**Rubber-tracked undercarriage, 200 kg class, sold without motors**

**Who and why**
- Builders of farm, orchard and inspection robots need a ready base to put a body and their own drives on.
- Wheeled bases sink in wet soil. Excavator undercarriages are far too heavy.

**Volume and price**
- 300 a year.
- Works cost up to €1,600, including a share of the tooling.

**Size and mass**
- Up to 1,150 mm long and 320 mm high; passes a 900 mm gate.
- Up to 80 kg without motors.
- 60 mm clear of the ground between the tracks, motors included.

**Loads and duty**
- Payload 200 kg.
- 3,000 N spread over the body's mounts leaves no lasting bend.
- 125 N m at each track's drive; steers by track speed.
- Walking pace, 3 km/h.
- One corner may creep over a kerb with full payload.
- Mean ground pressure below 15 kPa when loaded.

**Must fit**
- One gear motor a side, 140 mm in diameter and 210 mm long.
- Its shaft is 22 h6, 45 mm long, with a 6 x 6 key.
- Its flange has a 40 mm pilot, 3 mm high, four M6 screws on a 58 mm square, and two M8 screws 52 mm to one side of the shaft and 58 mm apart.

**Environment and service**
- Mud, rain, grit.
- Tracks are tensioned and changed with hand tools.
- A damaged side can be replaced alone.
- Bearings and fasteners are standard metric stock.

**Our shop and suppliers**
- We machine, fabricate, weld, paint and assemble. Regular suppliers cast, forge, press, mould plastics and rubber, cut gears, heat-treat and plate.

The designer's answer:

**Loads to carry**

1. **Working loads.** The base weighs 71.75 kg; with payload that is 272 kg, or 2.67 kN, plus the motors, whose mass the buyer must give. On a kerb, I let one end wheel carry half of it, 1.33 kN. Track tension is set at 12 mm of sag under 50 N: 50 × 750 / (4 × 12) = 780 N a run, about 1.5 kN on the idler.

**Track loop and ground**

2. **Twelve teeth at 60 mm pitch.** The motor sits on the sprocket's axis, so the sprocket sets both height and clearance. Ten teeth would leave 52 mm under a 140 mm motor. Fourteen would make the base just over 320 mm high. Twelve put the axis at 141 mm: 71 mm under the motor, 282 mm overall.

3. **37 links, 148 mm wide.** This gives 750 mm between end axles. Forty links would also fit the length limit, but the longer track would scrub more in turns. Mean pressure is 2,670 N / (2 × 750 × 148 mm²) = 12 kPa.

4. **No iron cores.** Cores would add 74 metal inserts a machine, with their mass and cost. Instead the teeth push rubber bars. The pull is 125 / 0.1146 = 1.09 kN; on one bar's two roots, about 1,070 mm², that is 1 MPa. Two bands of aramid cord carry the tension.

**Wheels and side frames**

5. **Fixed wheels.** Sprung bogies would add pivots and cost, and walking pace doesn't need them. Each side has three axles at 148 mm pitch. Outer discs, 137 mm across, straddle the guide horns. At the first two axles a middle disc also bears on the drive bars once a load sinks the outer discs 0.5 mm deeper. At the third, the tensioner's lug takes that space.

6. **Moulded discs.** At 3,600 outer discs a year, a mould beats turning steel. Glass-filled PBT hardly swells in the wet, so damp won't free the bearings; what creep takes from their press fit is still to be worked out. Caps and sealed bearings are there to keep out mud.

7. **Two rails a side.** One wide box tube would block the middle discs. Two 35 × 20 × 2 tubes in S355 leave 22 mm between them. If no stiff deck ties the beams together, a kerb under the sprocket bends the rails most at the second axle: 1.33 kN × 386 mm / 2 = 257 N m each, if they share it evenly. Beside the 25 mm hole about 1,400 mm³ of section modulus is left, so 184 MPa against 355.

**Tension without hydraulics**

8. **A screw-set fork.** A grease cylinder with a recoil spring absorbs shocks, but costs more. Here the idler's fork slides 164 mm deep in two sleeves on the rails, with 1 mm of play. An M16 rod only pushes; the sleeves take the ground load. With the fork 20 mm out and both idler discs loaded alike, the arms see 1.33 kN × 186 mm / 2 / 1,080 mm³ = 115 MPa. The fork can go back 40 mm for track changes.

**Taking in the buyer's motor**

9. **Own bearings for the sprocket.** Hanging the sprocket on the motor's shaft would put track pull and kerb loads into the gearbox. A separate C45 shaft runs in two 6007 bearings, 37 mm apart, with the sprocket 35 mm beyond the outer one. Pull and kerb load combine to 2.0 kN, so that bearing sees 2.0 × 72 / 37 = 3.9 kN, against a static rating of about 10 kN. Torsion in the shaft's 25 mm neck is 41 MPa, and about 45 at its keyway.

10. **Flat sprocket.** At 600 a year, 20 mm plate needs no casting pattern. Its teeth taper to about 15 mm to find the windows. Six M10 bolts make it replaceable.

**Joining the two sides**

11. **Two bolted beams.** One welded frame would be scrapped with a bent side. Both beams are 60 × 30 × 3 tube. The front one lies 9 mm above the road wheels' tops and rests on a stepped seat at each end. The rear one slides into sockets ahead of the motors.

12. **Kerb load in the joints.** With a stiff deck, the rear joint takes 1.33 × 460 / 344 = 1.8 kN, and the front one, with the idler 20 mm out and on the kerb, 1.33 × 654 / 344 = 2.53 kN. With the kerb under the track's outer edge, the front beam sees at most 2.53 kN × 400 mm / 3,850 mm³ = 263 MPa. The seat's 12 mm step sees 2.53 kN × 107 mm / 1,200 mm³ = 226 MPa.

**Making 300 a year**
- Plates are laser cut and tubes sawn, which avoids dedicated tools and serves the cost limit.
- Sides are welded in a jig. Axle bushes, bearing seats and motor pilots are finished after welding, so distortion doesn't reach the fits.
- Shafts, hubs, axles, bosses and spacers are turned. Discs and caps are injection moulded, and the bearing seats bored.
- Tracks are vulcanised on a collapsing drum, which frees the horns.
- Welded steelwork is powder coated, with fits, threads and joint faces masked.

**Bought parts and cables**
- Bearings, circlips, keys, screws, nuts, flat washers, threaded rod, cord and fabric plies are bought.
- The base has no cables or hoses. The buyer's motor cables can be clipped along the rear beam.

**Assembly and service**
1. Weld and finish the side frames, forks and beams.
2. Press the bearings into the discs. Hold the middle discs between the rails and push the axles through.
3. Slide in the forks; fit the outer discs, idlers and caps.
4. Fit each shaft with its bearings, the circlip, then hub and sprocket.
5. Push the sides onto the rear beam, lay on the front beam, square the frame by its diagonals and tighten.
6. Draw the idlers back, lever the tracks on, tension them and jam the nuts.

With its track off, which covers two of the front bolts, a side comes off by six bolts.

**Check against the brief**
- Volume: the processes suit 300 a year.
- Size: met, 1,032 × 804 × 282 mm (limits 1,150, 900 and 320) over treads and hub caps, and 1,052 mm long with the idlers 20 mm out.
- Mass: met, 71.75 of 80 kg.
- Ground clearance: met, 71 mm under the motors against 60.
- Ground pressure: met as a mean, 12 kPa without motors, and 15 kPa leaves 67 kg for the pair; peaks under the wheels are higher.
- Payload and 3,000 N: to be tested. The beams have margin, at most 1,500 N × 652 mm / 4 / 3,850 mm³ = 64 MPa against 355; the rear sockets' 4 mm roofs are the weakest link, with the floor 2 mm under the beam as a backstop. Before release the roofs' bending, tilt included, must be calculated; past yield, they need thicker tube.
- Kerb: to be tested, for the same roofs. Without a stiff deck, a blow above about 2.6 kN on a sprocket would bend the rails (355 MPa × 2 × 1,400 mm³ / 386 mm). I accept that for an unsprung base at creeping speed.
- Drive torque: static margin at 125 N m, with 86 MPa in the shaft's neck, bending included, and 10 kN / 60 mm² = 167 MPa on the key, against about 305 for C45. Fatigue at the neck's sharp step and in the track bars isn't shown and needs its own sum. The frame's squareness in skid turns rests on bolt friction; the slip load is to be worked out, then tested.
- Speed: 3 km/h needs 69 rpm from the buyer's motor; to be tested.
- Motor fit: met, with 11 mm to the rear socket, 61 mm between the two motors and 0.5 mm beyond the end of the motor's shaft.
- Mud and rain: to be tested. The drive bearings' own lips are their only seals; if grit passes them, an outer seal must be added.
- Hand-tool service and replaceable sides: provided for; track changing is to be tested.
- Standard stock: met for bearings and fasteners.
- Cost: not costed; a costing with tooling is due before release. Plate and tube, moulded discs, coreless tracks and the plain screw tensioner serve it.
- Deck mounting: the front beam's top is 77.5 mm above the rear one's, so the buyer's deck needs stepped mounts.

design.py (build123d, millimetres) builds the pieces and their assembly, and ends with product, the parts list, where each made piece names the folder of its shop programs. Its other words: bodies: what moves as one, the first standing still; joins: how the copies of a body hold; joints: a tree, each at 0 in the pose drawn; stops: copies that meet at the end of a range; couples: gears, screws, belts and cables; rolls: how it runs on the floor; order: each copy with the way it comes from, and how far; show: about six seconds of the product at work; along: threaded on before the wire is fixed; carries: the load of its use; yearly: how many are made in a year; spec: the ratings, loads, sizes and flows of such a product; tools: tool points with their payload. Part 1 of 2:

FILE: design.py
"""Rubber-tracked undercarriage, 200 kg class, sold without motors.

x runs from the sprockets to the idlers, y across, z up. "out" is measured from a track's middle plane, away from the machine.
"""
import functools
import math

from build123d import *


# Track, 148 x 60 x 37: fibre-reinforced rubber, without iron. Depths count outward from the roller path.
PITCH, LINKS, TEETH = 60, 37, 12
TRACK_W, WIDTH = 148, 800
TRACK_Y = (WIDTH - TRACK_W) / 2
CENTRES = (LINKS - TEETH) * PITCH / 2
CORD_R = TEETH * PITCH / (2 * math.pi)
PATH_R = 103
BAND_T, SHOULDER_T, TREAD_T = 25, 24, 38
RIDGE_OUT, STEP_OUT = (20, 40), 44
WINDOW_W, WINDOW_CORNER, WINDOW_LIP = 32, 3, (15, 22)
PATH_IN, PATH_OUT, EDGE_BEVEL = 38, 60, 13
EDGE_SEAM, EDGE_DRAFT = 19, 0.8  # the mould's parting runs round each edge
BAR = [(0, 23), (4, 29), (20, 25)]  # a drive bar's rows: depth, and length along the track
(BAR_T, BAR_BACK), BAR_OUT = BAR[-1], 34
FIRST_LINK = 56
LUG_FOOT, LUG_DRAFT, LUG_R = 20, 13, 5
LUG_TOP = [(-6, 67), (-7, 56), (-18, 52), (-18, 41), (-4, 37), (1, 23), (14, 25), (7, 48), (7, 67)]
VENTS, VENT_D, VENT_H = [(6, 30), (-11, 46), (1, 60)], 3, 1
CORD_T, CUSHION_T, CORD_W, CORD_OUT = 1.3, 2.2, 26, 36
CORD_IN = CORD_R - PATH_R - CORD_T / 2
NOSE_D = 2  # the drum's pins, which hold the plies on the pitch line, leave a hole at each pitch
# A horn's rows are (depth, length along the track, out of its inner flank, out of its outer flank).
HORN_H, HORN_FOOT, HORN_R = 26, 5, 3
HORN = [(-HORN_H, 17, 17.5, 30.5), (HORN_FOOT, 28, 14.5, 38.2)]

# Axes
END_Z = PATH_R + TREAD_T
WHEEL_R, WHEEL_SINK = 68.4, 0.4  # the wheels press into the rubber
ROAD_Z = TREAD_T + WHEEL_R - WHEEL_SINK
WHEEL_X, WHEEL_PITCH = 238, 148
STATIONS = [WHEEL_X + k * WHEEL_PITCH for k in range(3)]
SIDES = {"right": -1, "left": 1}

# Side frame
PLATE_T, PLATE_R = 12, 3
RAIL_W, RAIL_H, RAIL_WALL, RAIL_R, RAIL_OUT = 20, 35, 2, 3, 21
RAIL_END, SLEEVE_X0, SLEEVE_END = 564, 410, 584
SLEEVE_TOP = END_Z + RAIL_H / 2
ARM_W, ARM_H, ARM_WALL, ARM_R, ARM_IN = 40, 60, 4, 8, -70
END_PLATE_X, END_PLATE_Z, END_PLATE_OUT = 147, (86, 175), 35
RAIL_X = END_PLATE_X + PLATE_T
SOCKET_W, SOCKET_H, SOCKET_WALL, SOCKET_R, SOCKET_L = 70, 40, 4, 8, 46
SOCKET_PLATE_X, SOCKET_PLATE_Z, SOCKET_PLATE_T = (76, 155), (89, 163), 8
SOCKET_IN = ARM_IN - SOCKET_PLATE_T
SEAT_W, SEAT_T, SEAT_IN, SEAT_OUT = 50, 25, -122, 32
SEAT_STEP, SEAT_STEP_R = -37, 4
CHEEK_L, CHEEK_FOOT, CHEEK_H, CHEEK_T, CHEEK_R = 92, 60, 66, 4, 8
LUG_X, TENSION_R = 532, 14
TONGUE_H, TONGUE_PLAY = 26, 0.4
BUSH_D, BUSH_HOLE, BUSH_COLLAR, BUSH_NOSE = 24.9, 25, 26, 23.5

# Cross beams
BEAM_W, BEAM_H, BEAM_WALL, BEAM_R = 60, 30, 3, 6
REAR_X, REAR_Z = 116, 121
FRONT_X = (STATIONS[1] + STATIONS[2]) / 2
FRONT_Z = SLEEVE_TOP + SEAT_T + BEAM_H / 2
FRONT_L, REAR_L = 576, 492
DECK_HOLE, DECK_PAIRS, DECK_PITCH, DECK_ROWS = 5.5, 7, 53, 24  # pilot holes for the buyer's thread-forming M6 screws
BOLT_ROWS, FRONT_BOLTS_Y, REAR_BOLTS_Y = 28, (217, 267), 224
FRONT_BOLT, REAR_BOLT = (8, 50), (10, 25)  # thread and length
CRUSH_D, CRUSH_PLAY, WELD_PREP = {8: 14, 10: 18}, 0.2, 1.5  # the inserts for those bolts
PLUG_T, PLUG_PLAY, PLUG_CORNER, PLUG_SUNK = 6, 0.4, 5, 3

# Tensioner
FORK_W, FORK_H, FORK_R = 15, 30, 3
FORK_WALL, FORK_X = 2, 420
FORK_DROP = RAIL_H / 2 - RAIL_WALL - FORK_H / 2  # the arms lie on the sleeves' floors
FORK_PLATE_X = 624
BOSS_D, BOSS_NOSE = 32, 26
# Both sides take the same fork and lug, so on each the rod lies over the right-hand sleeve.
ROD_D, ROD_PITCH, ROD_L, ROD_Y, ROD_Z, ROD_SEAT = 16, 2, 250, -RAIL_OUT, 186, 16.2
ROD_HOLE, LOCK_GAP = 18, 0.5  # the rod floats in the lug and only pushes: the sleeves carry the idler's ground load
ROD_END = FORK_PLATE_X + PLATE_T - 2
RETRACT, TAKE_UP, PER_MM = SLEEVE_END - FORK_PLATE_X, 5, 360 / ROD_PITCH

# Wheels. The discs' heights count from the rim's inner face.
WHEEL_BEARING, MIDDLE_BEARING, DRIVE_BEARING = (20, 42, 12), (20, 32, 7), (35, 62, 14)  # 6004 C3, 6804 C3, 6007, all 2RS
RING_D = {WHEEL_BEARING: 27, MIDDLE_BEARING: 23.8, DRIVE_BEARING: 43.8}
AXLE_D, AXLE_BORE, SPACER_L, SPACER_BORE = 19.98, 20, 5, 20.2
STACK_IN = 35
STACK_OUT = STACK_IN + 2 * WHEEL_BEARING[2] + SPACER_L
MIDDLE_OUT = MIDDLE_BEARING[2] + SPACER_L / 2
NOSE_OUT = MIDDLE_OUT + 0.05  # play for the middle wheel to go in; the axle screws draw the rails up to it
AXLE_L, AXLE_THREAD, AXLE_DRILL = 2 * STACK_OUT - 2, 18, 24
AXLE_WASHER = (8, 26, 7)  # screw, outside, thickness
DISC_IN, RIM_W, HUB_H, HUB_R, HUB_FOOT = 38, 20, 28, 39, -2
WALL, RIB, RIB_SUNK, RING_RIB_R, DRAFT = 4, 3, 2, 42, 1
RIM_EDGE, RIM_LAND = 1.5, 6
SLOT_R, SLOT_ANGLE, SLOT_CORNER = (42, 60), 48, 3.5
SEAT_LIP, SEAT_PRESS, MIDDLE_PRESS = 2.5, 0.15, 0.12  # in a plastic that hardly swells; 30 K of warmth takes 0.04
LIP_T = SPACER_L - 0.2  # thinner than the spacer, so that the balls aren't pinched
MIDDLE_R, MIDDLE_W, MIDDLE_LIP = 135 / 2, 18, 1.5  # it meets the drive bars once a load has sunk the outer discs 0.5 deeper
MIDDLE_RIM, MIDDLE_HUB, MIDDLE_WEB, MIDDLE_PANEL = 4.5, 3.5, 3.6, 0.5
IDLER_RIM, IDLER_WEB, IDLER_RIBS, IDLER_RIB_H, DIMPLE_R, DIMPLE_D = 10, 17, 6, 2, 64, 6
SCREW_R, SCREW_PILOT, SCREW_BOSS, SCREW_HOLE = 32, 4, 9.6, 5.3
CAP_T, DOME_R, DOME_H = 3, 23.5, 10
SPIGOT_H, SPIGOT_T, SPIGOT_PLAY = DISC_IN + HUB_H - STACK_OUT, 1.5, 0.15
CLOCKS = {"right": (-4, 13, 16, -5), "left": (-27, -35, 37, -44)}

# Drive
DRIVE_PLATE_X, DRIVE_PLATE_H, DRIVE_PLATE_CUT, DRIVE_EAR_R, DRIVE_RECESS = (-37, 72), 74, 14, 10, 40
DRIVE_PLATE_T = PLATE_T - 0.5  # faced after welding
MOTOR_SCREWS, MOTOR_HOLES_X = 58, 52
BLOCK_IN, BLOCK_D, BLOCK_L, BLOCK_EDGE = -74, 73, 53, 1
ARM_X = 24  # the coped arm's tips end blunt, and the weld fills the wedge
PILOT_D, PILOT_H, BLOCK_LIP, BLOCK_MOUTH = 68, 7, 2, 56
BLOCK_SEAT = DRIVE_BEARING[1] + 0.015  # H7: the outer rings slide
CLIP_D, CLIP_BORE, CLIP_T, CLIP_GROOVE, CLIP_PLAY = 65, 54, 2, 2.15, 0.2  # DIN 472 62 x 2
SHAFT_D, COLLAR_D, COLLAR_L, SHAFT_SUNK = 25, 41, 23, 4.5
MOTOR_BORE, MOTOR_DEPTH, MOTOR_DRILL = 22.05, 41, (20, 43)  # E8, as in a gearbox's hollow input, for a gear motor's 22 h6 shaft
MOTOR_KEY_W, MOTOR_KEY_RISE, MOTOR_KEY_L, RELIEF_D, RELIEF_W = 6, 2.8, 33, 28.5, 4  # DIN 6885, 6 x 6
SHAFT_FACE = BLOCK_IN - DRIVE_PLATE_T + SHAFT_SUNK
SHAFT_IN = BLOCK_IN - PILOT_H + BLOCK_LIP
COLLAR_IN = SHAFT_IN + DRIVE_BEARING[2]
HUB_IN = COLLAR_IN + COLLAR_L + DRIVE_BEARING[2]
SHAFT_SEAT, SHAFT_SLIP, SHAFT_THREAD, SHAFT_DRILL = 35.01, 24.98, 20, 26  # k5 and g6
KEY_W, KEY_H, KEY_L, KEY_SINK, KEY_RISE, KEY_MID = 8, 7, 28, 4, 3.3, -11  # DIN 6885 A
SPROCKET_T, TIP_R, TOOTH_FOOT, TOOTH_TIP, TOOTH_R, TIP_TAPER = 20, 120, 28, 15, 3.5, 2.5
ROOT_R = PATH_R - 0.1
HUB_D, HUB_OUT, FLANGE_D, FLANGE_T, HUB_BOLTS, HUB_PCD = 40, 13, 88, 8, 6, 66
WEB_IN, WEB_OUT = -5, 9  # the sprocket's turned seats, for the flange and for the washers
SPROCKET_BORE, SPROCKET_RECESS = HUB_D + 0.2, FLANGE_D + 1.6
HUB_BOLT_L = 40
SHAFT_OUT = HUB_OUT - 1
END_WASHER = (10, 34, 8)  # screw, outside, thickness

# Fasteners: clearance holes; nuts (across flats, height); bolt heads (across flats, height); washers (bore, outside, thickness)
CLEAR = {8: 9, 10: 11}
NUTS = {10: (16, 8.4), 16: (24, 14.8)}
HEADS = {8: (13, 5.3), 10: (16, 6.4)}
WASHERS = {8: (8.4, 16, 1.6), 10: (10.5, 20, 2)}
SUNK_D = {8: 17.92, 10: 22.4}  # ISO 10642
LEAD, BLEND = 0.5, 1

BASE = (Align.CENTER, Align.CENTER, Align.MIN)
TOP = (Align.CENTER, Align.CENTER, Align.MAX)


def lean(height, angle=DRAFT):
    return height * math.tan(math.radians(angle))


def outline(points, plane=Plane.XZ, blends=(), r=BLEND):
    """A closed section through points, rounded at those in blends; on the default plane they are (radius, height)."""
    with BuildSketch(plane) as section:
        with BuildLine():
            Polyline(*points, close=True)
        make_face()
        if blends:
            fillet([section.vertices().sort_by_distance(corner)[0] for corner in blends], r)
    return section.sketch


def tube_section(w, h, wall, r, plane):
    with BuildSketch(plane) as section:
        RectangleRounded(w, h, r)
        RectangleRounded(w - 2 * wall, h - 2 * wall, r - wall, mode=Mode.SUBTRACT)
    return section.sketch


# ---------------------------------------------------------------- track


def link_place(k):
    """Link k on the loop, about the loop's middle: x along the track, z out of the roller path."""
    bend = math.pi * CORD_R
    half, s = divmod(FIRST_LINK + k * PITCH, CENTRES + bend)
    angle = math.degrees(max(s - CENTRES, 0) / CORD_R)
    return Rot(0, 180 * half, 0) * Pos(min(s, CENTRES) - CENTRES / 2, 0, 0) * Rot(0, angle, 0) * Pos(0, 0, PATH_R)


LINK_PLACES = [link_place(k) for k in range(LINKS)]


def loop(points):
    """An endless band of the section (y, depth)."""
    section = outline([(y, PATH_R + depth) for y, depth in points], Plane.YZ)
    with BuildPart() as half:
        extrude(section, amount=CENTRES / 2, both=True)
        revolve(Pos(CENTRES / 2, 0, 0) * section, Axis((CENTRES / 2, 0, 0), (0, 1, 0)), 180)
    with BuildPart() as band:
        add(half.part)
        add(half.part, rotation=(0, 180, 0))
    return band.part


def both_sides(half):
    """A section in (out, depth) or (along, depth), from the half on its plus side."""
    return half + [(-u, v) for u, v in half[::-1]]


def horn_body(along, across):
    """What lies inside both sections."""
    with BuildPart() as body:
        extrude(along, amount=TRACK_W / 2, both=True)
        extrude(across, amount=PITCH / 2, both=True, mode=Mode.INTERSECT)
    return body.part


def ply(low, high):
    return loop([(-CORD_W / 2, low), (CORD_W / 2, low), (CORD_W / 2, high), (-CORD_W / 2, high)])


def make_cushion_ply():
    """Rubberised fabric under the cords: it spreads the drive bars' push and the wheels' load over them."""
    return ply(CORD_IN - CUSHION_T, CORD_IN)


def make_cord_band():
    """Twenty turns of rubberised cord side by side on the pitch line, wound on the cushion ply."""
    return ply(CORD_IN, CORD_IN + CORD_T)


CORD_PLACES = [Pos(0, way * (CORD_OUT + CORD_W / 2), 0) for way in (-1, 1)]


@functools.cache
def track_link(bent):
    """The rubber of one pitch, alike all round but for the lugs' tops: the drive bar between two windows, two guide horns, and two three-armed lugs, one turned half round."""
    bar = [(length / 2, depth) for depth, length in BAR]
    along, across = both_sides([(row[1] / 2, row[0]) for row in HORN]), [(row[k], row[0]) for k, way in ((2, 1), (3, -1)) for row in HORN[::way]]
    with BuildPart() as horn:
        add(horn_body(outline(along), outline(across, Plane.YZ)))
        fillet(horn.edges().filter_by(Plane.XY, reverse=True), HORN_R)
    with BuildPart() as link:
        top = Plane.XY.offset(TREAD_T)
        extrude(outline(LUG_TOP, top), amount=TREAD_T - LUG_FOOT, dir=(0, 0, -1))
        draft(link.faces().filter_by(Plane.XY, reverse=True), top, LUG_DRAFT)
        fillet(link.edges().filter_by(Plane.XY, reverse=True), LUG_R)
        with BuildSketch(top), Locations(*VENTS):  # the marks of the mould's vent plugs
            RegularPolygon(VENT_D / 2, 6, major_radius=False)
        extrude(amount=-VENT_H, mode=Mode.SUBTRACT)
        add(link.part, rotation=(0, 0, 180))
        if bent:  # round a wheel, the lugs' tops follow the curve
            with Locations((0, 0, -PATH_R)):
                Cylinder(END_Z - 0.05, 2 * TRACK_W, rotation=(90, 0, 0), mode=Mode.INTERSECT)
        extrude(outline(both_sides(bar)), amount=BAR_OUT, both=True)
        with BuildSketch(Plane.XY.offset(BAR_T)) as corners:  # the windows' corners are filled out
            Rectangle(BAR_BACK + 2 * WINDOW_CORNER, WINDOW_W + 2 * WINDOW_CORNER)
            with BuildSketch(mode=Mode.PRIVATE) as window:
                Rectangle(PITCH - BAR_BACK, WINDOW_W + 1)
                chamfer(window.vertices(), WINDOW_CORNER)
            with Locations((PITCH / 2, 0), (-PITCH / 2, 0)):
                add(window.sketch, mode=Mode.SUBTRACT)
        extrude(corners.sketch, amount=-WINDOW_CORNER - 1)
        with PolarLocations(0, 2):
            add(horn.part)
    return link.part


@functools.cache
def track_outside():
    """Two bands, which thin from inside toward the windows, joined by the links."""
    edge, window = TRACK_W / 2, WINDOW_W / 2
    band = [(PATH_IN, 0), (PATH_OUT, 0), (edge - EDGE_DRAFT, EDGE_BEVEL), (edge, EDGE_SEAM), (edge - EDGE_DRAFT, SHOULDER_T), (STEP_OUT, SHOULDER_T),
            (RIDGE_OUT[1], BAND_T), (RIDGE_OUT[0], BAND_T), (window, WINDOW_LIP[1]), (window, WINDOW_LIP[0])]
    bands, links = [loop([(way * y, depth) for y, depth in band[::way]]) for way in (-1, 1)], [place * track_link(abs(place.position.X) > CENTRES / 2) for place in LINK_PLACES]
    with BuildPart() as track:
        add(bands)
        add(links)
    return track.part


def track_inserts():
    return [place * ply(CORD_IN - CUSHION_T, CORD_IN + CORD_T) for place in CORD_PLACES]


@functools.cache
def make_track():
    """Natural rubber of 75 Shore A, vulcanised round the plies and cords. The mould's vent whiskers are trimmed off."""
    with BuildPart() as track:
        add(track_outside())
        add(track_inserts(), mode=Mode.SUBTRACT)
        with Locations(*[link * band * Pos(0, 0, -1) for link in LINK_PLACES for band in CORD_PLACES]):
            Cylinder(NOSE_D / 2, CORD_IN, align=BASE, mode=Mode.SUBTRACT)
    return track.part


# ---------------------------------------------------------------- wheels

SEAT_R = (WHEEL_BEARING[1] - SEAT_PRESS) / 2
LIP_Z = STACK_OUT - WHEEL_BEARING[2] - DISC_IN - LIP_T
SCREW_PLACES = PolarLocations(SCREW_R, 3).locations


def hub_section():
    """From the cap's face down the two bearing seats and up the back of the hub to the underside of that face."""
    lip = SEAT_R - SEAT_LIP
    return [(SEAT_R + LEAD, HUB_H), (SEAT_R, HUB_H - LEAD), (SEAT_R, LIP_Z + LIP_T), (lip, LIP_Z + LIP_T), (lip, LIP_Z), (SEAT_R, LIP_Z),
            (SEAT_R, HUB_FOOT + LEAD), (SEAT_R + LEAD, HUB_FOOT), (SEAT_R + WALL - lean(HUB_H), HUB_FOOT), (SEAT_R + WALL, HUB_H - WALL)]


def radial_ribs(r0, r1, z0, z1, angles):
    """Ribs that grow from their free edge at z0 to their root at z1."""
    tip = RIB / 2 - lean(abs(z1 - z0), DRAFT / 1.5)
    rib = extrude(outline([(-tip, z0), (tip, z0), (RIB / 2, z1), (-RIB / 2, z1)], Plane.YZ.offset(r0)), amount=r1 - r0, dir=(1, 0, 0), mode=Mode.PRIVATE)
    return [Rot(0, 0, angle) * rib for angle in angles]


def slot_sketch(z):
    with BuildSketch(Plane.XY.offset(z)) as slots:
        with BuildSketch(mode=Mode.PRIVATE) as slot:
            Circle(SLOT_R[1])
            Circle(SLOT_R[0], mode=Mode.SUBTRACT)
            reach = 2 * SLOT_R[1]
            Polygon((0, 0), (reach, -lean(reach, SLOT_ANGLE / 2)), (reach, lean(reach, SLOT_ANGLE / 2)), align=None, mode=Mode.INTERSECT)
            fillet(slot.vertices(), SLOT_CORNER)
        with PolarLocations(0, 3):
            add(slot.sketch)
    return slots.sketch


SLOT_RIBS = [120 * k + way * (SLOT_ANGLE / 2 + 3) for k in range(3) for way in (-1, 1)]
HUB_RIBS, WEB_RIBS = range(15, 360, 30), range(0, 360, 30)
BOSS_Z = HUB_H - 16


def wheel_back():
    """The underside of the road wheel's face, from the hub to the rim."""
    return [(SEAT_R + WALL, HUB_H - WALL), (HUB_R - 0.5, HUB_H - WALL), (WHEEL_R - RIM_LAND - 0.5, RIM_W - WALL), (WHEEL_R - WALL - lean(RIM_W), RIM_W - WALL)]


def idler_back():
    """The underside of the idler's hub, web and rim."""
    web, land = IDLER_WEB - WALL, PATH_R - IDLER_RIM + WALL / 2
    return [(SEAT_R + WALL, HUB_H - WALL), (HUB_R - WALL + 1, HUB_H - WALL), (HUB_R - WALL + 1.5, web), (land - 3, web), (land, RIM_W - WALL), (PATH_R - WALL - lean(RIM_W), RIM_W - WALL)]


def rim_section(r):
    """Its inner face guides the horns, and meets them with a bevel."""
    return [(r - WALL + lean(RIM_W) / 2, 0), (r - LEAD, 0), (r, BLEND), (r - lean(RIM_W - RIM_EDGE, DRAFT / 1.5), RIM_W - RIM_EDGE), (r - RIM_EDGE, RIM_W)]


def disc_room(back):
    """The room behind a disc's face, reaching 1 into its wall: ribs and bosses are trimmed to it."""
    return outline([(SEAT_R + 2, HUB_FOOT), (back[-1][0] + 2, HUB_FOOT), (back[-1][0] + 2, back[-1][1] + 1), *[(r, z + 1) for r, z in back[-2:0:-1]], (SEAT_R + 2, HUB_H - WALL + 1)])


@functools.cache
def make_road_wheel():
    """Conical face with three slots, cored out from the back."""
    face = [(WHEEL_R - RIM_LAND, RIM_W), (HUB_R, HUB_H)]
    with BuildPart() as wheel:
        add(radial_ribs(SEAT_R, WHEEL_R, RIB_SUNK, HUB_H, SLOT_RIBS + [60, 180, 300]))
        add(radial_ribs(SEAT_R, SCREW_R, BOSS_Z + 1, HUB_H, [0, 120, 240]))
        with Locations(Pos(0, 0, BOSS_Z)), Locations(*SCREW_PLACES):
            Cone(SCREW_BOSS / 2 - lean(HUB_H - BOSS_Z), SCREW_BOSS / 2, HUB_H - BOSS_Z, align=BASE)
        revolve(disc_room(wheel_back()), mode=Mode.INTERSECT)
        revolve(outline(hub_section() + wheel_back()[1:] + rim_section(WHEEL_R) + face, blends=[wheel_back()[0], wheel_back()[-1], rim_section(WHEEL_R)[-1]]))
        extrude(slot_sketch(HUB_H), amount=-HUB_H, taper=DRAFT, mode=Mode.SUBTRACT)
        with Locations(Pos(0, 0, HUB_H)), Locations(*SCREW_PLACES):
            Hole(SCREW_PILOT / 2)
    return wheel.part


@functools.cache
def make_idler():
    """Rim, sunk web with six shallow ribs and three dimples, raised hub; ribbed at the back."""
    land = PATH_R - IDLER_RIM
    face = [(land, RIM_W), (land - 1.5, IDLER_WEB), (HUB_R + 1.5, IDLER_WEB), (HUB_R + 1, HUB_H)]
    with BuildPart() as idler:
        add(radial_ribs(SEAT_R, PATH_R, RIB_SUNK, HUB_H, HUB_RIBS))
        add(radial_ribs(SEAT_R, SCREW_R, BOSS_Z + 3, HUB_H, [0, 120, 240]))
        add(radial_ribs(RING_RIB_R, PATH_R, RIB_SUNK, HUB_H, WEB_RIBS))
        revolve(outline([(RING_RIB_R - RIB / 2, RIB_SUNK), (RING_RIB_R + RIB / 2, RIB_SUNK), (RING_RIB_R + RIB / 2 + lean(IDLER_WEB), IDLER_WEB), (RING_RIB_R - RIB / 2 - lean(IDLER_WEB), IDLER_WEB)]))
        with Locations(Pos(0, 0, BOSS_Z + 2)), Locations(*SCREW_PLACES):
            Cone(SCREW_BOSS / 2 - lean(HUB_H - BOSS_Z), SCREW_BOSS / 2, HUB_H - BOSS_Z, align=BASE)
        revolve(disc_room(idler_back()), mode=Mode.INTERSECT)
        revolve(outline(hub_section() + idler_back()[1:] + rim_section(PATH_R) + face, blends=[idler_back()[-1], rim_section(PATH_R)[-1], *face]))
        add(radial_ribs(HUB_R, land + 1, IDLER_WEB + IDLER_RIB_H, IDLER_WEB - 1, range(0, 360, 360 // IDLER_RIBS)))
        with Locations(Pos(0, 0, IDLER_WEB)), PolarLocations(DIMPLE_R, 3, start_angle=90):
            Cone(DIMPLE_D / 2 - 1, DIMPLE_D / 2, 1, align=TOP, mode=Mode.SUBTRACT)
        with Locations(Pos(0, 0, HUB_H)), Locations(*SCREW_PLACES):
            Hole(SCREW_PILOT / 2)
    return idler.part


MIDDLE_SEAT_R = (MIDDLE_BEARING[1] - MIDDLE_PRESS) / 2


@functools.cache
def make_middle_wheel():
    """A rim round a sunk web with three shallow panels, alike on both faces; it runs between the rails, on the track's drive bars."""
    half, web, seat = MIDDLE_W / 2, MIDDLE_WEB / 2, MIDDLE_SEAT_R
    lip, hub, land, draft = seat - MIDDLE_LIP, seat + MIDDLE_HUB, MIDDLE_R - MIDDLE_RIM, lean(half)
    face = [(MIDDLE_R - draft, half), (land + draft, half), (land, web), (hub + draft, web)]
    with BuildPart() as wheel:
        revolve(outline([(lip, 0), (MIDDLE_R, 0), *face, (hub, half), (seat + LEAD, half), (seat, half - LEAD), (seat, LIP_T / 2), (lip, LIP_T / 2)], blends=face))
        extrude(slot_sketch(web), amount=-MIDDLE_PANEL, mode=Mode.SUBTRACT)
        mirror(about=Plane.XY)
    return wheel.part


@functools.cache
def make_hub_cap():
    """Hat with a spigot that centres it in the bearing seat and holds the outer ring against the lip."""
    spigot = SEAT_R - SPIGOT_PLAY
    room = spigot - SPIGOT_T
    outside = [(DOME_R - lean(DOME_H, 2 * DRAFT), DOME_H), (DOME_R, CAP_T), (HUB_R - lean(CAP_T, 2 * DRAFT), CAP_T)]
    ceiling = (room - lean(DOME_H), DOME_H - CAP_T)
    with BuildPart() as cap:
        revolve(outline([(0, DOME_H), *outside, (HUB_R, 0), (spigot, 0), (spigot - 0.3, -SPIGOT_H), (room, -SPIGOT_H), ceiling, (0, DOME_H - CAP_T)], blends=[*outside, ceiling]))
        with Locations(Pos(0, 0, CAP_T)), Locations(*SCREW_PLACES):
            Hole(SCREW_HOLE / 2)
    return cap.part


# ---------------------------------------------------------------- turned pieces


def ring_section(bore, outside, length, edge=0.3):
    a, b = bore / 2, outside / 2
    return outline([(a + edge, 0), (b - edge, 0), (b, edge), (b, length - edge), (b - edge, length), (a + edge, length), (a, length - edge), (a, edge)])


def tapped_end(d, core, thread, drill, z, way):
    """Section of a tapped hole that enters at z and runs along way, from its point to its mouth."""
    point = drill + lean(core / 2, 20)
    return [(0, z + way * point), (core / 2, z + way * drill), (core / 2, z + way * thread), (d / 2, z + way * thread), (d / 2, z + way * LEAD), (d / 2 + LEAD, z)]


@functools.cache
def make_axle():
    """A slip fit in the bushes and inner rings; an M8 screw in each end clamps the whole stack."""
    r, end = AXLE_D / 2, AXLE_L / 2
    with BuildPart() as axle:
        revolve(outline(tapped_end(8, 6.8, AXLE_THREAD, AXLE_DRILL, -end, 1) + [(r - 1, -end), (r, 1 - end), (r, end - 1), (r - 1, end)] + tapped_end(8, 6.8, AXLE_THREAD, AXLE_DRILL, end, -1)[::-1]))
    return axle.part


@functools.cache
def make_bearing_spacer():
    with BuildPart() as spacer:
        revolve(ring_section(SPACER_BORE, BUSH_NOSE, SPACER_L))
    return spacer.part


@functools.cache
def make_distance_tube():
    """Takes the middle wheel's place at the third station."""
    with BuildPart() as tube:
        revolve(ring_section(SPACER_BORE, BUSH_NOSE, 2 * MIDDLE_OUT))
    return tube.part


BUSH_L = STACK_IN - NOSE_OUT
COLLAR_Z = RAIL_OUT + RAIL_W / 2 - NOSE_OUT


@functools.cache
def make_axle_bush():
    """Passes through a rail and is welded round its collar, which stands 4 mm proud of it; then both ends are faced, and it is reamed in line with its fellow."""
    bore = AXLE_BORE / 2
    with BuildPart() as bush:
        revolve(outline([(bore + LEAD, 0), (BUSH_NOSE / 2, 0), (BUSH_D / 2, 1), (BUSH_D / 2, COLLAR_Z), (BUSH_COLLAR / 2, COLLAR_Z), (BUSH_COLLAR / 2, BUSH_L - LEAD),
                         (BUSH_COLLAR / 2 - LEAD, BUSH_L), (bore + LEAD, BUSH_L), (bore, BUSH_L - LEAD), (bore, LEAD)]))
    return bush.part


@functools.cache
def make_idler_boss():
    """Joins the fork's arms; its ends touch the inner rings only."""
    bore, nose, r = AXLE_BORE / 2, BOSS_NOSE / 2, BOSS_D / 2
    with BuildPart() as boss:
        revolve(outline([(bore, 0), (r, 0), (r, STACK_IN - (r - nose)), (nose, STACK_IN), (bore + LEAD, STACK_IN), (bore, STACK_IN - LEAD)]))
        mirror(about=Plane.XY)
    return boss.part


SHAFT_STEP = HUB_IN - LEAD  # short of the inner ring's face, so that the hub clamps the ring


@functools.cache
def make_drive_shaft():
    """z is "out". A bearing lies on each side of the collar; the buyer's gear motor plugs into the bore, 22 with a DIN 6885 keyway."""
    seat, slip, collar, bore, relief, drill = (d / 2 for d in (SHAFT_SEAT, SHAFT_SLIP, COLLAR_D, MOTOR_BORE, RELIEF_D, MOTOR_DRILL[0]))
    socket = [(0, MOTOR_DRILL[1] + lean(drill, 20)), (drill, MOTOR_DRILL[1]), (drill, MOTOR_DEPTH), (bore, MOTOR_DEPTH), (bore, MOTOR_KEY_L + RELIEF_W), (relief, MOTOR_KEY_L + RELIEF_W),
              (relief, MOTOR_KEY_L), (bore, MOTOR_KEY_L), (bore, 1), (bore + 1, 0), (seat - LEAD, 0), (seat, 1)]
    with BuildPart() as shaft:
        revolve(outline([(r, SHAFT_FACE + z) for r, z in socket]
                        + [(seat, COLLAR_IN), (collar, COLLAR_IN), (collar, COLLAR_IN + COLLAR_L), (seat, COLLAR_IN + COLLAR_L), (seat, SHAFT_STEP - 1), (seat - LEAD, SHAFT_STEP), (slip, SHAFT_STEP),
                           (slip, SHAFT_OUT - 1), (slip - 1, SHAFT_OUT)] + tapped_end(10, 8.5, SHAFT_THREAD, SHAFT_DRILL, SHAFT_OUT, -1)[::-1]))
        with Locations((0, 0, SHAFT_FACE)):
            Box(bore + MOTOR_KEY_RISE, MOTOR_KEY_W, MOTOR_KEY_L, align=(Align.MIN, Align.CENTER, Align.MIN), mode=Mode.SUBTRACT)
        with BuildSketch(Plane.YZ.offset(SHAFT_D / 2 - KEY_SINK)):
            with Locations((0, KEY_MID)):
                SlotOverall(KEY_L, KEY_W, rotation=90)
        extrude(amount=KEY_H, mode=Mode.SUBTRACT)
    return shaft.part


FLANGE_IN = WEB_IN - FLANGE_T
HUB_BOLT_PLACES = PolarLocations(HUB_PCD / 2, HUB_BOLTS).locations


@functools.cache
def make_sprocket_hub():
    """z is "out". Bore 25 H7 with a DIN 6885 keyway; the spigot centres the sprocket."""
    bore, r, flange, seat = SHAFT_D / 2, HUB_D / 2, FLANGE_D / 2, WEB_IN
    with BuildPart() as hub:
        revolve(outline([(bore + LEAD, HUB_IN), (r - LEAD, HUB_IN), (r, HUB_IN + LEAD), (r, FLANGE_IN), (flange - LEAD, FLANGE_IN), (flange, FLANGE_IN + LEAD), (flange, seat - LEAD),
                         (flange - LEAD, seat), (r, seat), (r, HUB_OUT - 1), (r - 1, HUB_OUT), (bore + LEAD, HUB_OUT), (bore, HUB_OUT - LEAD), (bore, HUB_IN + LEAD)]))
        with Locations(*HUB_BOLT_PLACES):
            Hole(CLEAR[10] / 2)
        Box(bore + KEY_RISE, KEY_W, -2 * HUB_IN, align=(Align.MIN, Align.CENTER, Align.CENTER), mode=Mode.SUBTRACT)
    return hub.part


def sunk_washer(screw, d, t):
    r, hole, sunk = d / 2, CLEAR[screw] / 2, SUNK_D[screw] / 2
    with BuildPart() as washer:
        revolve(outline([(hole, 0), (r - LEAD, 0), (r, LEAD), (r, t - 1), (r - 1, t), (sunk, t), (hole, t - sunk + hole)]))
    return washer.part


@functools.cache
def make_end_washer():
    return sunk_washer(*END_WASHER)


@functools.cache
def make_axle_washer():
    """Bears on the outer bearing's inner ring only."""
    return sunk_washer(*AXLE_WASHER)


# ---------------------------------------------------------------- plates


def sprocket_outline():
    """Twelve seats for the track's drive bars, the first on +x, and a blunt tooth between each two."""
    foot = math.sqrt(ROOT_R**2 - TOOTH_FOOT**2 / 4)
    tooth = outline([(foot - 5, -TOOTH_FOOT / 2), (foot, -TOOTH_FOOT / 2), (TIP_R, -TOOTH_TIP / 2), (TIP_R, TOOTH_TIP / 2), (foot, TOOTH_FOOT / 2), (foot - 5, TOOTH_FOOT / 2)], Plane.XY)
    with BuildSketch() as teeth:
        with Locations(Rot(0, 0, 180 / TEETH)):
            Circle(ROOT_R)
        with PolarLocations(0, TEETH, start_angle=180 / TEETH):
            add(tooth)
        fillet(teeth.vertices(), TOOTH_R)
    return teeth.sketch


TAPER_R = (PATH_R - 3, TIP_R + 1)


@functools.cache
def make_sprocket():
    """Steel plate, which runs between the horns; the teeth taper, to find the windows. The hub's flange is let into its inner face."""
    half, bore, recess = SPROCKET_T / 2, SPROCKET_BORE / 2, SPROCKET_RECESS / 2
    face = [(recess, half), (TAPER_R[0], half), (TAPER_R[1], half - TIP_TAPER)]
    section = [(bore, WEB_IN + LEAD), (bore, WEB_OUT), (recess, WEB_OUT), *face, *[(r, -z) for r, z in face[::-1]], (recess, WEB_IN), (bore + LEAD, WEB_IN)]
    with BuildPart() as sprocket:
        extrude(sprocket_outline(), amount=half, both=True)
        revolve(outline(section, blends=[(recess, WEB_OUT), (recess, WEB_IN)], r=0.8), mode=Mode.INTERSECT)
        with Locations(*HUB_BOLT_PLACES):
            Hole(CLEAR[10] / 2)
    return sprocket.part


MOTOR_SCREW_PLACES = GridLocations(MOTOR_SCREWS, MOTOR_SCREWS, 2, 2).locations
MOTOR_HOLE_PLACES = [Pos(MOTOR_HOLES_X, way * MOTOR_SCREWS / 2) for way in (-1, 1)]
PILOT_SEAT = (PILOT_D + 0.2, PILOT_H + 0.1)


def drive_plate_outline():
    """An ear stands round each of the six holes."""
    x0, x1 = DRIVE_PLATE_X
    with BuildSketch() as plate:
        with Locations(((x0 + x1) / 2, 0)):
            Rectangle(x1 - x0, DRIVE_PLATE_H)
        chamfer(plate.vertices().group_by(Axis.X)[-1], DRIVE_PLATE_CUT)
        chamfer(plate.vertices().group_by(Axis.X)[0], DRIVE_EAR_R / 2)
        with Locations(*MOTOR_SCREW_PLACES, *MOTOR_HOLE_PLACES):
            Circle(DRIVE_EAR_R)
        fillet(plate.vertices(), PLATE_R)
    return plate.sketch


@functools.cache
def make_drive_plate():
    """z = 0 is the face for the buyer's gear motor, which takes the 40 mm pilot, the four M6 round it and the two M8. Pilot and face are finished from the bearing seat."""
    with BuildPart() as plate:
        extrude(drive_plate_outline(), amount=DRIVE_PLATE_T)
        Hole(DRIVE_RECESS / 2)
        chamfer(plate.edges().filter_by(GeomType.CIRCLE).sort_by_distance((0, 0, 0))[0], LEAD)
        with Locations(Pos(0, 0, DRIVE_PLATE_T)):
            Hole(PILOT_SEAT[0] / 2, PILOT_SEAT[1])
        with Locations(*MOTOR_SCREW_PLACES):
            Hole(6 / 2)
        with Locations(*MOTOR_HOLE_PLACES):
            Hole(8 / 2)
    return plate.part


CLIP_Z = HUB_IN + CLIP_PLAY - BLOCK_IN


@functools.cache
def make_bearing_block():
    """A round housing of thick tube, welded into the end of the drive arm; z = 0 lies on the drive plate. The two 6007 lie between its lip and a circlip."""
    seat, mouth, groove, lip = BLOCK_SEAT / 2, BLOCK_MOUTH / 2, CLIP_D / 2, BLOCK_LIP - PILOT_H
    with BuildPart() as block:
        Cylinder(BLOCK_D / 2, BLOCK_L, align=BASE)
        chamfer(block.edges().sort_by(Axis.Z)[-1], BLOCK_EDGE)
        revolve(outline([(0, 0), (0, -PILOT_H), (PILOT_D / 2 - LEAD, -PILOT_H), (PILOT_D / 2, LEAD - PILOT_H), (PILOT_D / 2, 0)]))
        revolve(outline([(0, -PILOT_H), (mouth, -PILOT_H), (mouth, lip), (seat, lip), (seat, CLIP_Z), (groove, CLIP_Z), (groove, CLIP_Z + CLIP_GROOVE), (seat, CLIP_Z + CLIP_GROOVE),
                         (seat, BLOCK_L - 1), (seat + 1, BLOCK_L), (0, BLOCK_L)]), mode=Mode.SUBTRACT)
    return block.part


def plain_plate(w, h, t):
    with BuildPart() as plate:
        with BuildSketch():
            RectangleRounded(w, h, PLATE_R)
        extrude(amount=t)
    return plate.part


@functools.cache
def make_end_plate():
    """Closes the rails and carries the drive arm."""
    return plain_plate(END_PLATE_OUT - ARM_IN, END_PLATE_Z[1] - END_PLATE_Z[0], PLATE_T)


@functools.cache
def make_socket_plate():
    """Takes the beam socket's moments to the end plate and to the drive arm's corners."""
    return plain_plate(SOCKET_PLATE_X[1] - SOCKET_PLATE_X[0], SOCKET_PLATE_Z[1] - SOCKET_PLATE_Z[0], SOCKET_PLATE_T)


@functools.cache
def make_cheek_plate():
    """Lies on sleeve and rail under the beam seat, and spreads its load over their thin walls; y = 0 is its top."""
    half = [(CHEEK_L / 2, 0), (CHEEK_L / 2, -CHEEK_H / 2), (CHEEK_FOOT / 2, -CHEEK_H)]
    corners = both_sides(half)
    with BuildPart() as plate:
        extrude(outline(corners, Plane.XY, corners, CHEEK_R), amount=CHEEK_T, dir=(0, 0, 1))
    return plate.part


SEAT_BOLT_PLACES = [Pos(way * BOLT_ROWS / 2, y - TRACK_Y) for way in (-1, 1) for y in FRONT_BOLTS_Y]


@functools.cache
def make_beam_seat():
    """y is "out". A bar across both sleeves that reaches inward between wheels 2 and 3; it steps down under the tension rod and its nuts."""
    section = outline([(SEAT_IN, 0), (SEAT_OUT, 0), (SEAT_OUT, PLATE_T), (SEAT_STEP, PLATE_T), (SEAT_STEP, SEAT_T), (SEAT_IN, SEAT_T)], Plane.YZ, [(SEAT_STEP, PLATE_T)], SEAT_STEP_R)
    with BuildPart() as seat:
        extrude(section, amount=SEAT_W / 2, both=True)
        with Locations(*SEAT_BOLT_PLACES):
            Hole(FRONT_BOLT[0] / 2)
    return seat.part


FORK_TOP = END_Z - FORK_DROP + FORK_H / 2


def tension_outline(top, tube):
    """An upright plate that stands on two tubes of that width, with a tongue between them; its origin is the rod, in one of its round corners."""
    half, tongue, foot = RAIL_OUT + TENSION_R, RAIL_OUT - (tube + TONGUE_PLAY) / 2, top - ROD_Z
    side = [(half, TENSION_R), (half, foot), (tongue, foot), (tongue, foot - TONGUE_H)]
    corners = [(x - ROD_Y, y) for x, y in both_sides(side)]
    with BuildSketch() as plate:
        add(outline(corners, Plane.XY, corners[1:-1], PLATE_R - 1))
        fillet(plate.vertices().group_by(Axis.Y)[-1], TENSION_R)
    return plate.sketch


@functools.cache
def make_tension_lug():
    with BuildPart() as lug:
        extrude(tension_outline(SLEEVE_TOP, RAIL_W), amount=PLATE_T)
        Hole(ROD_HOLE / 2)
    return lug.part


@functools.cache
def make_fork_plate():
    with BuildPart() as plate:
        extrude(tension_outline(FORK_TOP, FORK_W), amount=PLATE_T)
        Hole(ROD_SEAT / 2)
    return plate.part


# ---------------------------------------------------------------- tubes and bars


@functools.cache
def make_rail():
    """x as in the product."""
    with BuildPart() as rail:
        extrude(tube_section(RAIL_W, RAIL_H, RAIL_WALL, RAIL_R, Plane.YZ.offset(RAIL_X)), amount=RAIL_END - RAIL_X)
        with Locations(Plane.XZ), Locations(*[(x, 0) for x in STATIONS]):
            Hole(BUSH_HOLE / 2)
    return rail.part


@functools.cache
def make_sleeve():
    """One arm of the fork slides in it, greased, with 1 mm of play."""
    with BuildPart() as sleeve:
        extrude(tube_section(RAIL_W, RAIL_H, RAIL_WALL, RAIL_R, Plane.YZ), amount=SLEEVE_END - SLEEVE_X0)
    return sleeve.part


@functools.cache
def make_drive_arm():
    """Tube; the origin is the sprocket's axis, where the end is coped to the bearing block."""
    with BuildPart() as arm:
        extrude(tube_section(ARM_W, ARM_H, ARM_WALL, ARM_R, Plane.YZ.offset(ARM_X)), amount=END_PLATE_X - ARM_X)
        with Locations(Plane.XZ):
            Hole(BLOCK_D / 2)
    return arm.part


REAR_BOLT_PLACES = [Pos(way * BOLT_ROWS / 2, 0) for way in (-1, 1)]
SOCKET_BOLTS = TRACK_Y + SOCKET_IN - REAR_BOLTS_Y


@functools.cache
def make_beam_socket():
    """A closed sleeve of tube for an end of the rear beam, which two bolts draw up against its roof; y = 0 is welded to the socket plate."""
    with BuildPart() as socket:
        extrude(tube_section(SOCKET_W, SOCKET_H, SOCKET_WALL, SOCKET_R, Plane.XZ), amount=SOCKET_L)
        with Locations((0, -SOCKET_BOLTS, SOCKET_H / 2)), Locations(*REAR_BOLT_PLACES):
            Hole(CLEAR[REAR_BOLT[0]] / 2, SOCKET_H / 2)
    return socket.part


DECK_PLACES = GridLocations(DECK_ROWS, DECK_PITCH, 2, DECK_PAIRS).locations
FRONT_BOLT_PLACES = [Pos(way * BOLT_ROWS / 2, side * y) for side in (-1, 1) for way in (-1, 1) for y in FRONT_BOLTS_Y]

REAR_BEAM_PLACES = [Pos(0, side * REAR_BOLTS_Y) * place for side in (-1, 1) for place in REAR_BOLT_PLACES]


def cross_beam(length, bolts, thread):
    with BuildPart() as beam:
        extrude(tube_section(BEAM_W, BEAM_H, BEAM_WALL, BEAM_R, Plane.XZ), amount=length / 2, both=True)
        with Locations(Pos(0, 0, BEAM_H / 2)), Locations(*DECK_PLACES):
            CounterSinkHole(DECK_HOLE / 2, DECK_HOLE / 2 + LEAD, BEAM_H / 2, 90)
        with Locations(*bolts):
            Hole((CRUSH_D[thread] + CRUSH_PLAY) / 2)
    return beam.part


def beam_insert(thread, hole):
    """Passes through a beam at a bolt; welded in its chamfers, dressed flush, and then drilled."""
    with BuildPart() as tube:
        Cylinder(CRUSH_D[thread] / 2, BEAM_H)
        chamfer(tube.edges().filter_by(GeomType.CIRCLE), WELD_PREP)
        with Locations((0, 0, BEAM_H / 2)):
            CounterSinkHole(hole / 2, hole / 2 + LEAD, counter_sink_angle=90)
    return tube.part


@functools.cache
def make_crush_tube():
    """Its hole is 1 mm over the bolt, which takes up what the weldments stray."""
    return beam_insert(FRONT_BOLT[0], CLEAR[FRONT_BOLT[0]])


@functools.cache
def make_beam_boss():
    """Tapped for a socket's bolt."""
    return beam_insert(REAR_BOLT[0], REAR_BOLT[0])


@functools.cache
def make_beam_plug():
    """Welded into a beam's end, which it keeps square when the frame twists; its cut corners drain the beam."""
    with BuildPart() as plug:
        with BuildSketch() as plate:
            Rectangle(BEAM_W - 2 * BEAM_WALL - PLUG_PLAY, BEAM_H - 2 * BEAM_WALL - PLUG_PLAY)
            chamfer(plate.vertices(), PLUG_CORNER)
        extrude(amount=PLUG_T)
    return plug.part


def make_front_beam():
    return cross_beam(FRONT_L, FRONT_BOLT_PLACES, FRONT_BOLT[0])


def make_rear_beam():
    return cross_beam(REAR_L, REAR_BEAM_PLACES, REAR_BOLT[0])


FORK_NOSE = 8


@functools.cache
def make_fork_arm():
    """Tube; the origin is the idler's axis, where the end is coped to the boss."""
    with BuildPart() as arm:
        extrude(tube_section(FORK_W, FORK_H, FORK_WALL, FORK_R, Plane.YZ.shift_origin((0, 0, -FORK_DROP)).offset(-FORK_NOSE)), amount=FORK_X - CENTRES + FORK_NOSE)
        with Locations(Plane.XZ):
            Hole(BOSS_D / 2)
    return arm.part


# ---------------------------------------------------------------- bought pieces


def ring(bore, outside, width):
    with BuildPart() as piece:
        Cylinder(outside / 2, width, align=BASE)
        Hole(bore / 2)
    return piece.part


def raceway(size, play=0):
    """The inner ring's outside, with the groove in which the balls run"""
    r, w = RING_D[size] / 2 + play, size[2]
    return [(r, 0.7 * w), (r - w / 10, 0.6 * w), (r - w / 10, 0.4 * w), (r, 0.3 * w)]


def make_inner_ring(size):
    with BuildPart() as piece:
        a, b, w = size[0] / 2, RING_D[size] / 2, size[2]
        revolve(outline([(a, 0), (a, w), (b, w), *raceway(size), (b, 0)]))
    return piece.part


def make_outer_ring(size):
    with BuildPart() as piece:
        a, b, w = RING_D[size] / 2 + 0.1, size[1] / 2, size[2]
        land = b - (b - a) / 3
        revolve(outline([(a, 0.3), (land, 0.3), (land, 0), (b, 0), (b, w), (land, w), (land, w - 0.3), (a, w - 0.3), *raceway(size, 0.1)]))
    return piece.part


def hexagon(flats, height):
    """A nut's or a head's body, chamfered on both faces."""
    corner, edge = flats / math.sqrt(3), flats / 16
    with BuildPart() as piece:
        with BuildSketch():
            RegularPolygon(flats / 2, 6, major_radius=False)
        extrude(amount=height)
        revolve(outline([(0, 0), (flats / 2 - 0.05, 0), (corner + 0.05, edge), (corner + 0.05, height - edge), (flats / 2 - 0.05, height), (0, height)]), mode=Mode.INTERSECT)
    return piece.part


def shank(d, length):
    return [(d / 2, 0), (d / 2, 0.6 - length), (d / 2 - 0.6, -length), (0, -length)]


def make_bolt(d, length):
    with BuildPart() as bolt:
        add(hexagon(*HEADS[d]))
        revolve(outline([(0, 0)] + shank(d, length)))
    return bolt.part


def make_circlip():
    """As it sits in its groove, with an eye on each side of the gap."""
    with BuildPart() as clip:
        with BuildSketch():
            Circle(CLIP_D / 2)
            Circle(CLIP_BORE / 2, mode=Mode.SUBTRACT)
            with PolarLocations(CLIP_BORE / 2 + 1, 2, -15, 60):
                Circle(3.5)
                Circle(1.25, mode=Mode.SUBTRACT)
            Rectangle(CLIP_D, 8, align=(Align.MIN, Align.CENTER), mode=Mode.SUBTRACT)
        extrude(amount=CLIP_T)
    return clip.part


def make_nut(d, insert=0):
    with BuildPart() as nut:
        add(hexagon(*NUTS[d]))
        if insert:
            with Locations((0, 0, NUTS[d][1])):
                Cone(0.47 * NUTS[d][0], 0.4 * NUTS[d][0], insert, align=BASE)
        Hole(d / 2)
    return nut.part


def make_sunk_screw(d, length, key):
    with BuildPart() as screw:
        revolve(outline([(0, 0), (SUNK_D[d] / 2, 0), (d / 2, (d - SUNK_D[d]) / 2)] + shank(d, length)[1:]))
        with BuildSketch():
            RegularPolygon(key / 2, 6, major_radius=False)
        extrude(amount=-0.44 * d, mode=Mode.SUBTRACT)
    return screw.part


def make_cap_screw():
    with BuildPart() as screw:
        revolve(outline([(0, 4), (3, 4), (4.55, 2.3), (4.55, 0), (2.4, 0), (2.4, -12.2), (0.5, -16), (0, -16)]))
        with Locations((0, 0, 4)), PolarLocations(0, 2, angular_range=180):
            Box(4.8, 1, 2.2, align=TOP, mode=Mode.SUBTRACT)
    return screw.part


def make_tension_rod():
    with BuildPart() as rod:
        revolve(outline([(0, 0)] + shank(ROD_D, ROD_L)))
    return rod.part


def make_key():
    with BuildPart() as key:
        with BuildSketch(Plane.YZ):
            SlotOverall(KEY_L, KEY_W, rotation=90)
        extrude(amount=KEY_H)
    return key.part


# ---------------------------------------------------------------- places


def at(side, x, out, z):
    return Pos(x, side * (TRACK_Y + out), z)


def on_rod(side, x):
    return Pos(0, ROD_Y, 0) * at(side, x, 0, ROD_Z)


def facing(way, clock=0):
    """Turns z to way x y; clock lifts the piece's x toward the top."""
    return Rot(0, -clock, 0) * Rot(-90 * way, 0, 0)


def upright(way):
    """Turns z to way x y, and y to the top."""
    return Rot(0, 0, 90 * (1 + way)) * Rot(90, 0, 0)


def up(z):
    return Pos(0, 0, z)


ALONG = Rot(0, 90, 0) * Rot(0, 0, 90)  # z to +x, y to +z
FLIP = Rot(180, 0, 0)
BOTH = list(SIDES.values())
PAIRS = [(side, way) for side in BOTH for way in (-1, 1)]  # way: -1 inboard, 1 outboard
AXLES = [(x, ROAD_Z) for x in STATIONS] + [(CENTRES, END_Z)]


def hub_place(name, station, way):
    """z counts from the track's middle plane toward that disc."""
    x, z = AXLES[station]
    return at(SIDES[name], x, 0, z) * facing(SIDES[name] * way, CLOCKS[name][station])


ROAD_DISCS = [(name, station, way) for name in SIDES for station in range(3) for way in (-1, 1)]
IDLER_DISCS = [(name, 3, way) for name in SIDES for way in (-1, 1)]
DISCS = ROAD_DISCS + IDLER_DISCS
MIDDLES = [(name, station, 1) for name in SIDES for station in range(2)]
TRACK_PLACES = [at(side, CENTRES / 2, 0, END_Z) * Rot(0, 90 * (1 + side), 0) for side in BOTH]
FIRST_BAR = 90 + math.degrees((PITCH - FIRST_LINK) / CORD_R)
DRIVE_PLACES = [at(side, 0, 0, END_Z) * facing(side, FIRST_BAR + 90 / TEETH * (1 + side)) for side in BOTH]
BLOCK_PLACES = [at(side, 0, BLOCK_IN, END_Z) * facing(side) for side in BOTH]
DRIVE_BEARINGS_Z = (SHAFT_IN, HUB_IN - DRIVE_BEARING[2])
NUT_H = NUTS[ROD_D][1]
NUTS_X = (LUG_X - LOCK_GAP - 2 * NUT_H, LUG_X - LOCK_GAP - NUT_H, LUG_X + PLATE_T, LUG_X + PLATE_T + NUT_H)
SOCKET_TOP = REAR_Z + BEAM_H / 2 + SOCKET_WALL
BEAM_TOP = FRONT_Z + BEAM_H / 2
BEAMS = [(REAR_X, REAR_Z, REAR_L), (FRONT_X, FRONT_Z, FRONT_L)]

if __name__ == "__main__":
    track, cushion, cord = make_track(), make_cushion_ply(), make_cord_band()
    inner = {size: make_inner_ring(size) for size in RING_D}
    outer = {size: make_outer_ring(size) for size in RING_D}
    wheel_bearings = [hub_place(*disc) * up(z) for disc in DISCS for z in (STACK_IN, STACK_OUT - WHEEL_BEARING[2])]
    middle_bearings = [hub_place(*disc) * up(z) for disc in MIDDLES for z in (-MIDDLE_OUT, SPACER_L / 2)]
    drive_bearings = [place * up(z) for place in DRIVE_PLACES for z in DRIVE_BEARINGS_Z]
    cap_screw, front_bolt, rear_bolt, hub_bolt = make_cap_screw(), make_bolt(*FRONT_BOLT), make_bolt(*REAR_BOLT), make_bolt(10, HUB_BOLT_L)
    axle_screw, end_screw = make_sunk_screw(8, 20, 5), make_sunk_screw(10, 25, 6)
    tension_nut, hub_nut, rod, key = make_nut(ROD_D), make_nut(10, 3), make_tension_rod(), make_key()
    washer_8, washer_10, circlip = ring(*WASHERS[8]), ring(*WASHERS[10]), make_circlip()

    assembly = Compound(children=[
        *[at(side, END_PLATE_X, (ARM_IN + END_PLATE_OUT) / 2, sum(END_PLATE_Z) / 2) * ALONG * make_end_plate() for side in BOTH],  # End plate
        *[at(side, 0, way * RAIL_OUT, ROAD_Z) * make_rail() for side, way in PAIRS],  # Rail
        *[hub_place(*disc) * up(NOSE_OUT) * make_axle_bush() for disc in ROAD_DISCS],  # Axle bush
        *[at(side, SLEEVE_X0, way * RAIL_OUT, END_Z) * make_sleeve() for side, way in PAIRS],  # Sleeve
        *[on_rod(side, LUG_X) * ALONG * make_tension_lug() for side in BOTH],  # Tension lug
        *[at(side, FRONT_X, 0, SLEEVE_TOP) * Rot(0, 0, 90 * (1 - side)) * make_beam_seat() for side in BOTH],  # Beam seat
        *[at(side, FRONT_X, way * (RAIL_OUT + RAIL_W / 2), SLEEVE_TOP) * upright(side * way) * make_cheek_plate() for side, way in PAIRS],  # Cheek plate
        *[at(side, 0, ARM_IN + ARM_W / 2, END_Z) * make_drive_arm() for side in BOTH],  # Drive arm
        *[place * up(-DRIVE_PLATE_T) * make_drive_plate() for place in BLOCK_PLACES],  # Drive plate
        *[at(side, sum(SOCKET_PLATE_X) / 2, ARM_IN, sum(SOCKET_PLATE_Z) / 2) * upright(-side) * make_socket_plate() for side in BOTH],  # Socket plate
        *[at(side, REAR_X, SOCKET_IN, SOCKET_TOP - SOCKET_H / 2) * Rot(0, 0, 90 * (1 - side)) * make_beam_socket() for side in BOTH],  # Beam socket
        Pos(REAR_X, 0, REAR_Z) * make_rear_beam(),  # Rear beam-1
        Pos(FRONT_X, 0, FRONT_Z) * make_front_beam(),  # Front beam-1
        *[Pos(REAR_X, 0, REAR_Z) * place * make_beam_boss() for place in REAR_BEAM_PLACES],  # Beam boss
        *[Pos(FRONT_X, 0, FRONT_Z) * place * make_crush_tube() for place in FRONT_BOLT_PLACES],  # Crush tube
        *[Pos(x, side * (length / 2 - PLUG_SUNK), z - PLUG_PLAY / 2) * facing(-side) * make_beam_plug() for x, z, length in BEAMS for side in BOTH],  # Beam plug
        *[Pos(FRONT_X, 0, BEAM_TOP) * place * washer_8 for place in FRONT_BOLT_PLACES],  # Front beam washer
        *[Pos(REAR_X, 0, SOCKET_TOP) * place * washer_10 for place in REAR_BEAM_PLACES],  # Rear beam washer
        *[Pos(FRONT_X, 0, BEAM_TOP + WASHERS[8][2]) * place * front_bolt for place in FRONT_BOLT_PLACES],  # Front beam bolt
        *[Pos(REAR_X, 0, SOCKET_TOP + WASHERS[10][2]) * place * rear_bolt for place in REAR_BEAM_PLACES],  # Rear beam bolt
        *[at(side, CENTRES, way * RAIL_OUT, END_Z) * make_fork_arm() for side, way in PAIRS],  # Fork arm
        *[on_rod(side, FORK_PLATE_X) * ALONG * make_fork_plate() for side in BOTH],  # Fork plate
        *[hub_place(name, 3, 1) * make_idler_boss() for name in SIDES],  # Idler boss
        *[on_rod(side, ROD_END) * ALONG * rod for side in BOTH],  # Tension rod
        *[on_rod(side, x) * ALONG * tension_nut for side in BOTH for x in NUTS_X],  # Tension nut
        *[hub_place(name, station, 1) * make_axle() for name in SIDES for station in range(4)],  # Axle
        *[hub_place(name, 2, 1) * up(-MIDDLE_OUT) * make_distance_tube() for name in SIDES],  # Distance tube
        *[hub_place(*disc) * up(DISC_IN) * make_road_wheel() for disc in ROAD_DISCS],  # Road wheel
        *[hub_place(*disc) * up(DISC_IN) * make_idler() for disc in IDLER_DISCS],  # Idler
        *[hub_place(*disc) * make_middle_wheel() for disc in MIDDLES],  # Middle wheel
        *[place * inner[WHEEL_BEARING] for place in wheel_bearings],  # Wheel bearing inner ring
        *[place * outer[WHEEL_BEARING] for place in wheel_bearings],  # Wheel bearing outer ring
        *[place * inner[MIDDLE_BEARING] for place in middle_bearings],  # Middle bearing inner ring
        *[place * outer[MIDDLE_BEARING] for place in middle_bearings],  # Middle bearing outer ring
        *[hub_place(*disc) * up(STACK_IN + WHEEL_BEARING[2]) * make_bearing_spacer() for disc in DISCS],  # Bearing spacer
        *[hub_place(*disc) * up(-SPACER_L / 2) * make_bearing_spacer() for disc in MIDDLES],  # Bearing spacer
        *[hub_place(*disc) * up(STACK_OUT) * make_axle_washer() for disc in DISCS],  # Axle washer
        *[hub_place(*disc) * up(STACK_OUT + AXLE_WASHER[2]) * axle_screw for disc in DISCS],  # Axle screw
        *[hub_place(*disc) * up(DISC_IN + HUB_H) * make_hub_cap() for disc in DISCS],  # Hub cap
        *[hub_place(*disc) * up(DISC_IN + HUB_H + CAP_T) * place * cap_screw for disc in DISCS for place in SCREW_PLACES],  # Cap screw
        *[place * make_bearing_block() for place in BLOCK_PLACES],  # Bearing block
        *[place * up(CLIP_Z) * circlip for place in BLOCK_PLACES],  # Circlip
        *[place * make_drive_shaft() for place in DRIVE_PLACES],  # Drive shaft
        *[place * inner[DRIVE_BEARING] for place in drive_bearings],  # Drive bearing inner ring
        *[place * outer[DRIVE_BEARING] for place in drive_bearings],  # Drive bearing outer ring
        *[place * Pos(SHAFT_D / 2 - KEY_SINK, 0, KEY_MID) * key for place in DRIVE_PLACES],  # Key
        *[place * make_sprocket_hub() for place in DRIVE_PLACES],  # Sprocket hub
        *[place * make_sprocket() for place in DRIVE_PLACES],  # Sprocket
        *[drive * up(FLANGE_IN) * place * FLIP * hub_bolt for drive in DRIVE_PLACES for place in HUB_BOLT_PLACES],  # Hub bolt
        *[drive * up(WEB_OUT) * place * washer_10 for drive in DRIVE_PLACES for place in HUB_BOLT_PLACES],  # Hub washer
        *[drive * up(WEB_OUT + WASHERS[10][2]) * place * hub_nut for drive in DRIVE_PLACES for place in HUB_BOLT_PLACES],  # Hub nut
        *[place * up(HUB_OUT) * make_end_washer() for place in DRIVE_PLACES],  # End washer
        *[place * up(HUB_OUT + END_WASHER[2]) * end_screw for place in DRIVE_PLACES],  # End screw
        *[place * track for place in TRACK_PLACES],  # Track
        *[place * band * cushion for place in TRACK_PLACES for band in CORD_PLACES],  # Cushion ply
        *[place * band * cord for place in TRACK_PLACES for band in CORD_PLACES],  # Cord band
    ])


# ---------------------------------------------------------------- product


def made(name, material, finish):
    return {name: {"folder": name.lower().replace(" ", "_"), "material": material, "finish": finish}}


def bought(name, what, finish=None, **more):
    return {name: {"bought": what, **({"finish": finish} if finish else {}), **more}}


def copies(name, index, each=1):
    """The copies of name that belong to the index-th user, which has each of them."""
    return [f"{name}-{index * each + k + 1}" for k in range(each)]


def one(name, index):
    return f"{name}-{index + 1}"


def point(place):
    return [round(v, 3) for v in place.position]


def put(names, way=None, travel=None):
    return {"put": [names] if isinstance(names, str) else names, **({"from": way, "travel": travel} if way else {})}


S235, S355, C45, TURNING, PBT = "mild steel S235", "structural steel S355", "steel C45", "free-cutting steel 11SMnPb30", "PBT-GF30"
PAINT, PLASTIC, BLACK = "#2c2d2f paint", "#38393c plastic", "blackened steel"
X, BACK, UP, DOWN = [1, 0, 0], [-1, 0, 0], [0, 0, 1], [0, 0, -1]
bodies, joins, joints, couples, stops, order = {"frame": []}, [], [], [], [], []
